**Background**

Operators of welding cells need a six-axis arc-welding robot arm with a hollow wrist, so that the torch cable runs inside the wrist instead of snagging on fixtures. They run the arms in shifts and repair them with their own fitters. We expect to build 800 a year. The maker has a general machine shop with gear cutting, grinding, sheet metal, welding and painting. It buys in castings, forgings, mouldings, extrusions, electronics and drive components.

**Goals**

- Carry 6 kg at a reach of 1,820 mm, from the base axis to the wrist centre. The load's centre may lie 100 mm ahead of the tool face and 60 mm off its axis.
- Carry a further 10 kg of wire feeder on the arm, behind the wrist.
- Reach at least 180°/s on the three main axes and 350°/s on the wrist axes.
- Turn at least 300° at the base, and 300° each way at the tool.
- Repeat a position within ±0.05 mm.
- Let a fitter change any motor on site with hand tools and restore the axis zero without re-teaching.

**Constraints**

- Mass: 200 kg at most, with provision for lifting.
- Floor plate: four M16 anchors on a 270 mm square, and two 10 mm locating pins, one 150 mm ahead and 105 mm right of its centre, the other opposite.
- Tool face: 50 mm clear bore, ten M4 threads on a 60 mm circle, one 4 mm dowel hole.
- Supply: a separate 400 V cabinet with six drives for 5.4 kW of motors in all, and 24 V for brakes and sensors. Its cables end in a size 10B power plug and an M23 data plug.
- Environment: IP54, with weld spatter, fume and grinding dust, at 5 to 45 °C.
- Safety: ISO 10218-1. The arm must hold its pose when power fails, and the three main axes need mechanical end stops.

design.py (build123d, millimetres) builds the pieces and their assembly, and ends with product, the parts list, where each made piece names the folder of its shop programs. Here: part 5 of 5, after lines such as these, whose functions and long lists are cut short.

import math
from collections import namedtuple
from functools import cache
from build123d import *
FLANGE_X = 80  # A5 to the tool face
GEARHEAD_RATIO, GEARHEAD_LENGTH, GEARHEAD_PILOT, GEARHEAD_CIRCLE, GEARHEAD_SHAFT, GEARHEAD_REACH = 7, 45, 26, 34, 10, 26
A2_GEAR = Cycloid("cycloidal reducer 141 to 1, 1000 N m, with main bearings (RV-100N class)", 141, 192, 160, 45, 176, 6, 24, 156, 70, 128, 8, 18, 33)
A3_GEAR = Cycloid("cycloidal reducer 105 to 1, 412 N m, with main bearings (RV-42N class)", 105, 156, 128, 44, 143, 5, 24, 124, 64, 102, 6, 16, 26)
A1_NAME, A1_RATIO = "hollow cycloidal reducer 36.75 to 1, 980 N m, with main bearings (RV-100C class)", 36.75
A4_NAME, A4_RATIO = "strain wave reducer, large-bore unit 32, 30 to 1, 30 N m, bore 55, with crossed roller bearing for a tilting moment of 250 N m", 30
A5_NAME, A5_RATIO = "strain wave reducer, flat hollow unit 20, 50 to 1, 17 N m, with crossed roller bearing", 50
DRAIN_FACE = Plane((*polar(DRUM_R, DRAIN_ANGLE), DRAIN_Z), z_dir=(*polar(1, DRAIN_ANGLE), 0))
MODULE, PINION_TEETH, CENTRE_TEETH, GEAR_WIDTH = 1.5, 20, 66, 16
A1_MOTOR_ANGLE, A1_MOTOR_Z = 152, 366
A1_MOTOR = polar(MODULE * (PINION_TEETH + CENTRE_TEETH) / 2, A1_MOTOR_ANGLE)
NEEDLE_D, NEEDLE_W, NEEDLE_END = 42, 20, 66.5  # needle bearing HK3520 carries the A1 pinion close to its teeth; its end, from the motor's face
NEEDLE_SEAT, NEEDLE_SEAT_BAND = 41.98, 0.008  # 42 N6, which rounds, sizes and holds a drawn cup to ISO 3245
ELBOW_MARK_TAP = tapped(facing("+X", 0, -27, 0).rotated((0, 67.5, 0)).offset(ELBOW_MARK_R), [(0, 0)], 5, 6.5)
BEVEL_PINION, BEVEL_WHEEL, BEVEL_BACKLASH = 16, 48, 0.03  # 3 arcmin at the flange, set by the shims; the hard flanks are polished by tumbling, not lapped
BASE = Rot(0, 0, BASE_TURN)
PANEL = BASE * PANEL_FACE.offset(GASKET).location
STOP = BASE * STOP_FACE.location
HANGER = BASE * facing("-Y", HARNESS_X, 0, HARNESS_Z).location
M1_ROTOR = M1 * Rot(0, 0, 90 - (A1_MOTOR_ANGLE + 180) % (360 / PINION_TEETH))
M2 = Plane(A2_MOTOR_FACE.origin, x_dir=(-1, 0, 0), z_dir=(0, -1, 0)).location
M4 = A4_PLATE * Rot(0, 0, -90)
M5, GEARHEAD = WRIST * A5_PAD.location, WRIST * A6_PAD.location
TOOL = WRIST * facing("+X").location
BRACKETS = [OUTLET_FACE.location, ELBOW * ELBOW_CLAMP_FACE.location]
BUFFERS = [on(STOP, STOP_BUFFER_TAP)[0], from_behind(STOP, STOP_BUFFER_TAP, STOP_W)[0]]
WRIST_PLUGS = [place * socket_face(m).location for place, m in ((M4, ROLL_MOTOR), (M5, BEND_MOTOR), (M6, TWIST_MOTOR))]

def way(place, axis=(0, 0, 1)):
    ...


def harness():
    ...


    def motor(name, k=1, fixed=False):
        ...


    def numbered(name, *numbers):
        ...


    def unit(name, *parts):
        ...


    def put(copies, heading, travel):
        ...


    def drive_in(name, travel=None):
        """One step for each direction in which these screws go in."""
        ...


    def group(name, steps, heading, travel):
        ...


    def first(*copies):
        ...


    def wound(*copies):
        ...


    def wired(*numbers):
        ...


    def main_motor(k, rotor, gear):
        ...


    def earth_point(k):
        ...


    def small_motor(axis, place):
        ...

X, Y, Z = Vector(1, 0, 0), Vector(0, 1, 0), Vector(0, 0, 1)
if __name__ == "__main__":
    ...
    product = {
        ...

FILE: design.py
        "couples": [
            {"follows": "A1 input", "drive": "A1", "ratio": A1_RATIO - 1, "between": ["A1 reducer input-1", "A1 reducer carrier-1"], "unit": True},  # seen from the carrier, on which the motor rides
            {"follows": "A1 rotor", "drive": "A1 input", "ratio": CENTRE_TEETH / PINION_TEETH, "between": ["Pinion-1", "Centre gear-1"]},
            {"follows": "A2 rotor", "drive": "A2", "ratio": -A2_GEAR.ratio, "between": ["A2 reducer input-1", "A2 reducer output-1"], "unit": True},
            {"follows": "A3 rotor", "drive": "A3", "ratio": A3_GEAR.ratio, "between": ["A3 reducer input-1", "A3 reducer output-1"], "unit": True},
            {"follows": "A4 input", "drive": "A4", "ratio": -A4_RATIO, "between": ["A4 reducer input-1", "A4 reducer output-1"], "unit": True},
            {"follows": "A4 rotor", "drive": "A4 input", "between": ["A4 motor pulley-1", "A4 pulley-1"], "belt": "A4 belt-1"},
            {"follows": "A5 input", "drive": "A5", "ratio": A5_RATIO, "between": ["A5 reducer input-1", "A5 reducer output-1"], "unit": True},
            {"follows": "A5 rotor", "drive": "A5 input", "between": ["A5 motor pulley-1", "A5 pulley-1"], "belt": "A5 belt-1"},
            {"follows": "A6 shaft", "drive": "A6", "ratio": -BEVEL_WHEEL / BEVEL_PINION, "between": ["Bevel shaft-1", "Bevel wheel-1"]},
            {"follows": "A6 gearhead", "drive": "A6 shaft", "between": ["A6 motor pulley-1", "A6 pulley-1"], "belt": "A6 belt-1"},  # A5 turns this pulley too, one to one, and the controller makes up for it
            {"follows": "A6 rotor", "drive": "A6 gearhead", "ratio": GEARHEAD_RATIO, "between": ["A6 motor rotor-1", "Gearhead output-1"], "unit": True},
        ],
        "drives": [
            {"joint": "A1", "by": ["Main motor stator-1", "Main motor rotor-1"], "rated": 600, "peak": 1600, "speed": 220, "brake": True},
            {"joint": "A2", "by": ["Main motor stator-2", "Main motor rotor-2"], "rated": 722, "peak": 2090, "speed": 180, "brake": True},
            {"joint": "A3", "by": ["A3 motor stator-1", "A3 motor rotor-1"], "rated": 265, "peak": 750, "speed": 270, "brake": True},
            {"joint": "A4", "by": ["A4 motor stator-1", "A4 motor rotor-1"], "rated": 30, "peak": 48, "speed": 430, "brake": True},
            {"joint": "A5", "by": ["A5 motor stator-1", "A5 motor rotor-1"], "rated": 16, "peak": 39, "speed": 430, "brake": True},
            {"joint": "A6", "by": ["A6 motor stator-1", "A6 motor rotor-1"], "rated": 6, "peak": 12, "speed": 630, "brake": True, "with": "A5"},
        ],
        "tools": [{"on": "Flange-1", "at": list((TOOL * Pos(0, 0, FLANGE_X)).position), "payload_kg": 6}],
        # Supply, all from the cabinet, whose two-channel stop circuit cuts the drives and drops the brakes:
        #   motor rails: six inverters, 400 V, through the power socket (16 A a pole); peak 14 A on A1 and A2 (1.5 mm2), 8 A on A3 (1 mm2), 2.5 A on A4 and 1.5 A on A5 and A6 (0.5 mm2)
        #   brake rail: 24 V, 3 A, through two pairs of the power socket's poles, for A1 to A3 and for A4 to A6; one pair in each motor's power cable
        #   logic rail: 24 V, 0.2 A, buffered by the cabinet's battery, through the data socket to J7 of the resolver board, which makes 5 V;
        #     if it fails, the board's own capacitor lasts 0.6 s, in which the brakes close and the motors' turns are counted and stored
        # Each motor has one screened power and brake cable from the power socket, and one resolver and thermistor cable, of screened twisted pairs, to J1 to J6 of the resolver board.
        # Earth wires of 2.5 mm2 run from the power socket to the base, the link arm and the elbow housing, each to a screw of its own.
        # Column and wrist are earthed through the earth cores of their motors. The cables of A3 to A6 lie in the two conduits.
        # The cabinet holds the main switch and the fuses of the motor and brake rails; F1 on the board fuses the logic rail.
        "cables": harness(),
        "order": [
            # The base is bolted to an assembly stand that is open underneath; on site the anchors go in last
            first("Base-1"), *drive_in("Anchor washer", 260), *drive_in("Anchor bolt", 280),
            *drive_in("A1 case dowel"), *drive_in("Drain O-ring"), put("Drain plug-1", way(BASE * DRAIN_FACE.location), 12),
            *group("A1 reducer", [first(*unit("A1 reducer", "case", "carrier", "input")), put("A1 O-ring-1", Z, 10), put("Centre gear-1", Z, 10), *drive_in("Centre gear screw"), *drive_in("A1 output dowel")], Z, 80),
            *drive_in("A1 case screw"), *group("column", [first("Column-1"), *drive_in("Column screw seal")], Z, 60), *drive_in("Column screw"),
            *group("guide tube", [first("Guide tube-1"), put("Tube O-ring-1", Z, 115), put("Tube O-ring-2", Z, 15), put("Tube grommet-1", Z, 32)], -Z, 120), *drive_in("Tube screw"),
            {"group": "harness bracket", "steps": [first("Harness bracket-1"), put("Conduit clamp-3", way(HANGER), 10), *drive_in("Harness clamp screw"), put("Cable grommet-1", way(HANGER), 35)]},
            {"put": ["@harness bracket"], "path": [[0, 0, -10], list(way(BASE, (-25, 0, 0))), [0, 0, -175]]}, *drive_in("Harness bracket screw"),
            *earth_point(1), *drive_in("Web earth screw"), put("Leads grommet-1", Y, 20),
            put("Needle bearing-1", Z, 70), put("A1 seal-1", Z, 20), put("Pinion seal-1", Y, 20), *drive_in("A2 case dowel"),
            *group("A1 motor", main_motor(1, M1_ROTOR, "Pinion-1"), Z, 110), *drive_in("A1 motor screw"),
            *group("A2 reducer", [first(*unit("A2 reducer", "case", "output")), put("A2 O-ring-1", Y, 10), *drive_in("A2 output dowel")], -Y, 70), *drive_in("A2 case screw"),
            *group("A2 motor", main_motor(2, M2, "A2 reducer input-1"), Y, 110), *drive_in("A2 motor screw"),
            put(numbered("Oil plug", 1, 2), Y, 12), put("Oil plug-3", -X, 20),
            put("Stop hook-1", X, 30), *drive_in("Hook screw"),
            put("Clamp bracket-1", -Y, 10), *drive_in("Column bracket screw"), put("Conduit clamp-1", -Y, 10), *drive_in("Column clamp screw"),
            *group("link arm", [first("Link arm-1"), put(numbered("Arm buffer", 1, 3), Z, 10), put(numbered("Arm buffer", 2, 4), -Z, 10)], -Y, 40), *drive_in("A2 output screw"),
            *earth_point(2), *drive_in("Link earth screw"), {"put": ["Earth grommet-1"], "path": [[-22, 0, 0], [0, -70, 0]]},
            *group("elbow", [
                first("Elbow housing-1"), put("A3 seal-1", Y, 16), *drive_in("A3 case dowel"),
                *group("A3 reducer", [first(*unit("A3 reducer", "case", "output")), put("A3 O-ring-1", Y, 35), *drive_in("A3 output dowel")], -Y, 45), *drive_in("A3 case screw"),
                *group("A3 motor", [first(*motor("A3 motor")), put("A3 motor key-1", X, 10), put("A3 reducer input-1", -Y, 35), put("A3 screw seal-1", -Y, 15), *drive_in("A3 pinion screw")], Y, 110),
                *drive_in("A3 motor screw"), put(numbered("Oil plug", 4, 5), Y, 12), *wired(5, 6),
                put("Clamp bracket-2", way(BRACKETS[1]), 10), *drive_in("Elbow bracket screw"), put("Conduit clamp-2", way(BRACKETS[1]), 10), *drive_in("Elbow clamp screw"),
                put("Gauge holder-1", way(ELBOW_MARK_TAP.plane.location), 10), *earth_point(3), *drive_in("Elbow earth screw"),
                *group("cable tray", [first("Cable tray-1"), wound("Sleeve seal-1"), put("Tray grommet-1", -X, 10)], X, 62), *drive_in("Tray screw", 105),
                put(numbered("Cable clip", 1, 2), Y, 10), *drive_in("Clip screw"), {"put": numbered("Cable tie", 1, 2), "in_place": "tied"}], Y, 40),
            *drive_in("A3 output screw"),
            {"put": ["Conduit bush-1"], "path": [[-20, 0, 0], [0, -80, 0]]}, {"put": ["Conduit bush-2"], "path": [[20, 0, 0], [0, -80, 0]]},
            *group("wrist", [
                first("Wrist body-1"), put("Zeroing cartridge-1", X, 10),
                *group("A5 reducer", [first(*unit("A5 reducer", "case", "output", "input")), put("Shaft seal-1", Y, 12), *drive_in("A5 case dowel")], Y, 35), *drive_in("A5 case screw"),
                put("A5 pulley-1", -Y, 15), *drive_in("A5 pulley screw"),
                *group("nose", [
                    first("Nose-1"), *drive_in("A5 output dowel"), put("Tail O-ring-1", -X, 10), *drive_in("Grease plug"), put("Wheel shim-1", X, 30),
                    *group("bevel shaft", [first("Bevel shaft-1"), put("Pinion shim-1", -Y, 60), put(unit("Pinion bearing", "inner ring", "outer ring"), -Y, 60)], -Y, 25),
                    *group("flange", [first("Flange-1"), put(unit("Flange bearing", "inner ring", "outer ring"), -X, 62), put("Bearing cup-1", -X, 62), put("Bevel wheel-1", -X, 55), *drive_in("Wheel set screw")], X, 80),
                    put("Ring nut-1", X, 25), put("Flange seal-1", X, 15)], Y, 55), *drive_in("Nose screw"),
                put("Shaft spacer-1", -Y, 50), put(unit("Pulley bearing", "inner ring", "outer ring"), -Y, 20),
                *group("A5 motor", [first(*motor("A5 motor")), put("A5 motor plate-1", -Y, 30), *drive_in("A5 motor screw"), *small_motor(5, M5)], -Y, 135), *drive_in("A5 plate screw"), wound("A5 belt-1"),
                put("Shaft key-1", X, 4), put("A6 pulley-1", -Y, 14), put("Shaft washer-1", -Y, 5), *drive_in("Shaft screw"),
                *group("A6 motor", [first(*motor("A6 motor"), *unit("Gearhead", "housing", "output")), put("A6 motor plate-1", -Y, 30), *drive_in("Gearhead screw"), *small_motor(6, GEARHEAD)], -Y, 170),
                *drive_in("A6 plate screw"), wound("A6 belt-1"),
                *group("A4 motor", [first(*motor("A4 motor")), put("A4 motor plate-1", -X, 35), *drive_in("A4 motor screw"), *small_motor(4, M4)], Y, 70),
                *[put(f"Wrist plug-{k}", way(place), 7) for k, place in enumerate(WRIST_PLUGS, 1)], put("Root grommet-1", -X, 15),
                # The A4 motor stands slid in while its belt is laid into the open pocket and the reducer's pulley enters; it is then drawn out and its screws are tightened
                *drive_in("A4 plate washer"), *drive_in("A4 plate screw"), wound("A4 belt-1"), *drive_in("A4 case dowel"),
                *group("A4 reducer", [first(*unit("A4 reducer", "case", "output", "input")), put("A4 pulley-1", X, 10), *drive_in("A4 pulley screw"), *drive_in("A4 output dowel")], -X, 30),
                *drive_in("A4 case screw"), put("Torch liner-1", -X, 95),
                # Sleeve, motor cover and grommets really go on after the harness is drawn in, the sleeve sprung open at its seam
                put("Sleeve-1", -X, 80), *drive_in("Sleeve screw"), *drive_in("Seam screw"), *drive_in("Seam nut"),
                put("Belt gasket-1", -Y, 20), put("Belt cover-1", -Y, 25), *drive_in("Belt cover screw"),
                put("Motor gasket-1", Y, 15), put("Motor cover-1", Y, 20), *drive_in("Motor cover screw")], X, 110),
            *drive_in("A4 output screw"),
            *group("connector plate", [
                first("Connector plate-1"), put(["Power socket-1", "Data socket-1"], way(PANEL), 20), *drive_in("Power socket screw"), *drive_in("Data socket screw"),
                put(numbered("Standoff", 1, 2, 3, 4), -way(PANEL), 10), *drive_in("Standoff screw"), put("Resolver board-1", -way(PANEL), 10), *drive_in("Board screw"),
                put("Panel gasket-1", -way(PANEL), 30)], way(PANEL), 35), *drive_in("Panel screw"),
            *group("stop block", [first("Stop block-1"), put("Buffer-1", way(BUFFERS[0]), 10), put("Buffer-2", way(BUFFERS[1]), 10)], way(STOP), 10), *drive_in("Stop block screw"),
            put("Floor gasket-1", -Z, 15), put("Floor cover-1", -Z, 15), *drive_in("Floor screw"), *drive_in("Base earth screw"),
        ],
        "show": [
            {"move": {"A1": -55, "A2": -95, "A3": 85, "A5": 45}, "seconds": 1.5},
            {"move": {"A1": -100, "A2": -55, "A3": 95, "A4": -40, "A5": 60, "A6": 120}, "seconds": 1.2},
            {"move": {"A1": -25, "A2": -60, "A3": 105, "A4": 40, "A5": 45, "A6": -120}, "seconds": 1.8, "steady": True},
            {"move": {"A1": 45, "A2": -110, "A3": 70, "A4": 0, "A5": -75, "A6": 240}, "seconds": 1.2},
            {"move": {"A1": 0, "A2": 0, "A3": 0, "A5": 0, "A6": 0}, "seconds": 1.3},
        ],
        "tolerances": {"Column": {"features": [{"at": [*A1_MOTOR, A1_MOTOR_Z - NEEDLE_END + NEEDLE_W / 2], "d": NEEDLE_SEAT, "size": [-NEEDLE_SEAT_BAND, NEEDLE_SEAT_BAND]}]}},
        "stands": False,
        "mounted": ["Base-1"],
        "part_of": "welding cell with its floor plate",
        "spec": {"grams": 175000, "volts": 400, "watts": 5400, "ip": 54},
    }
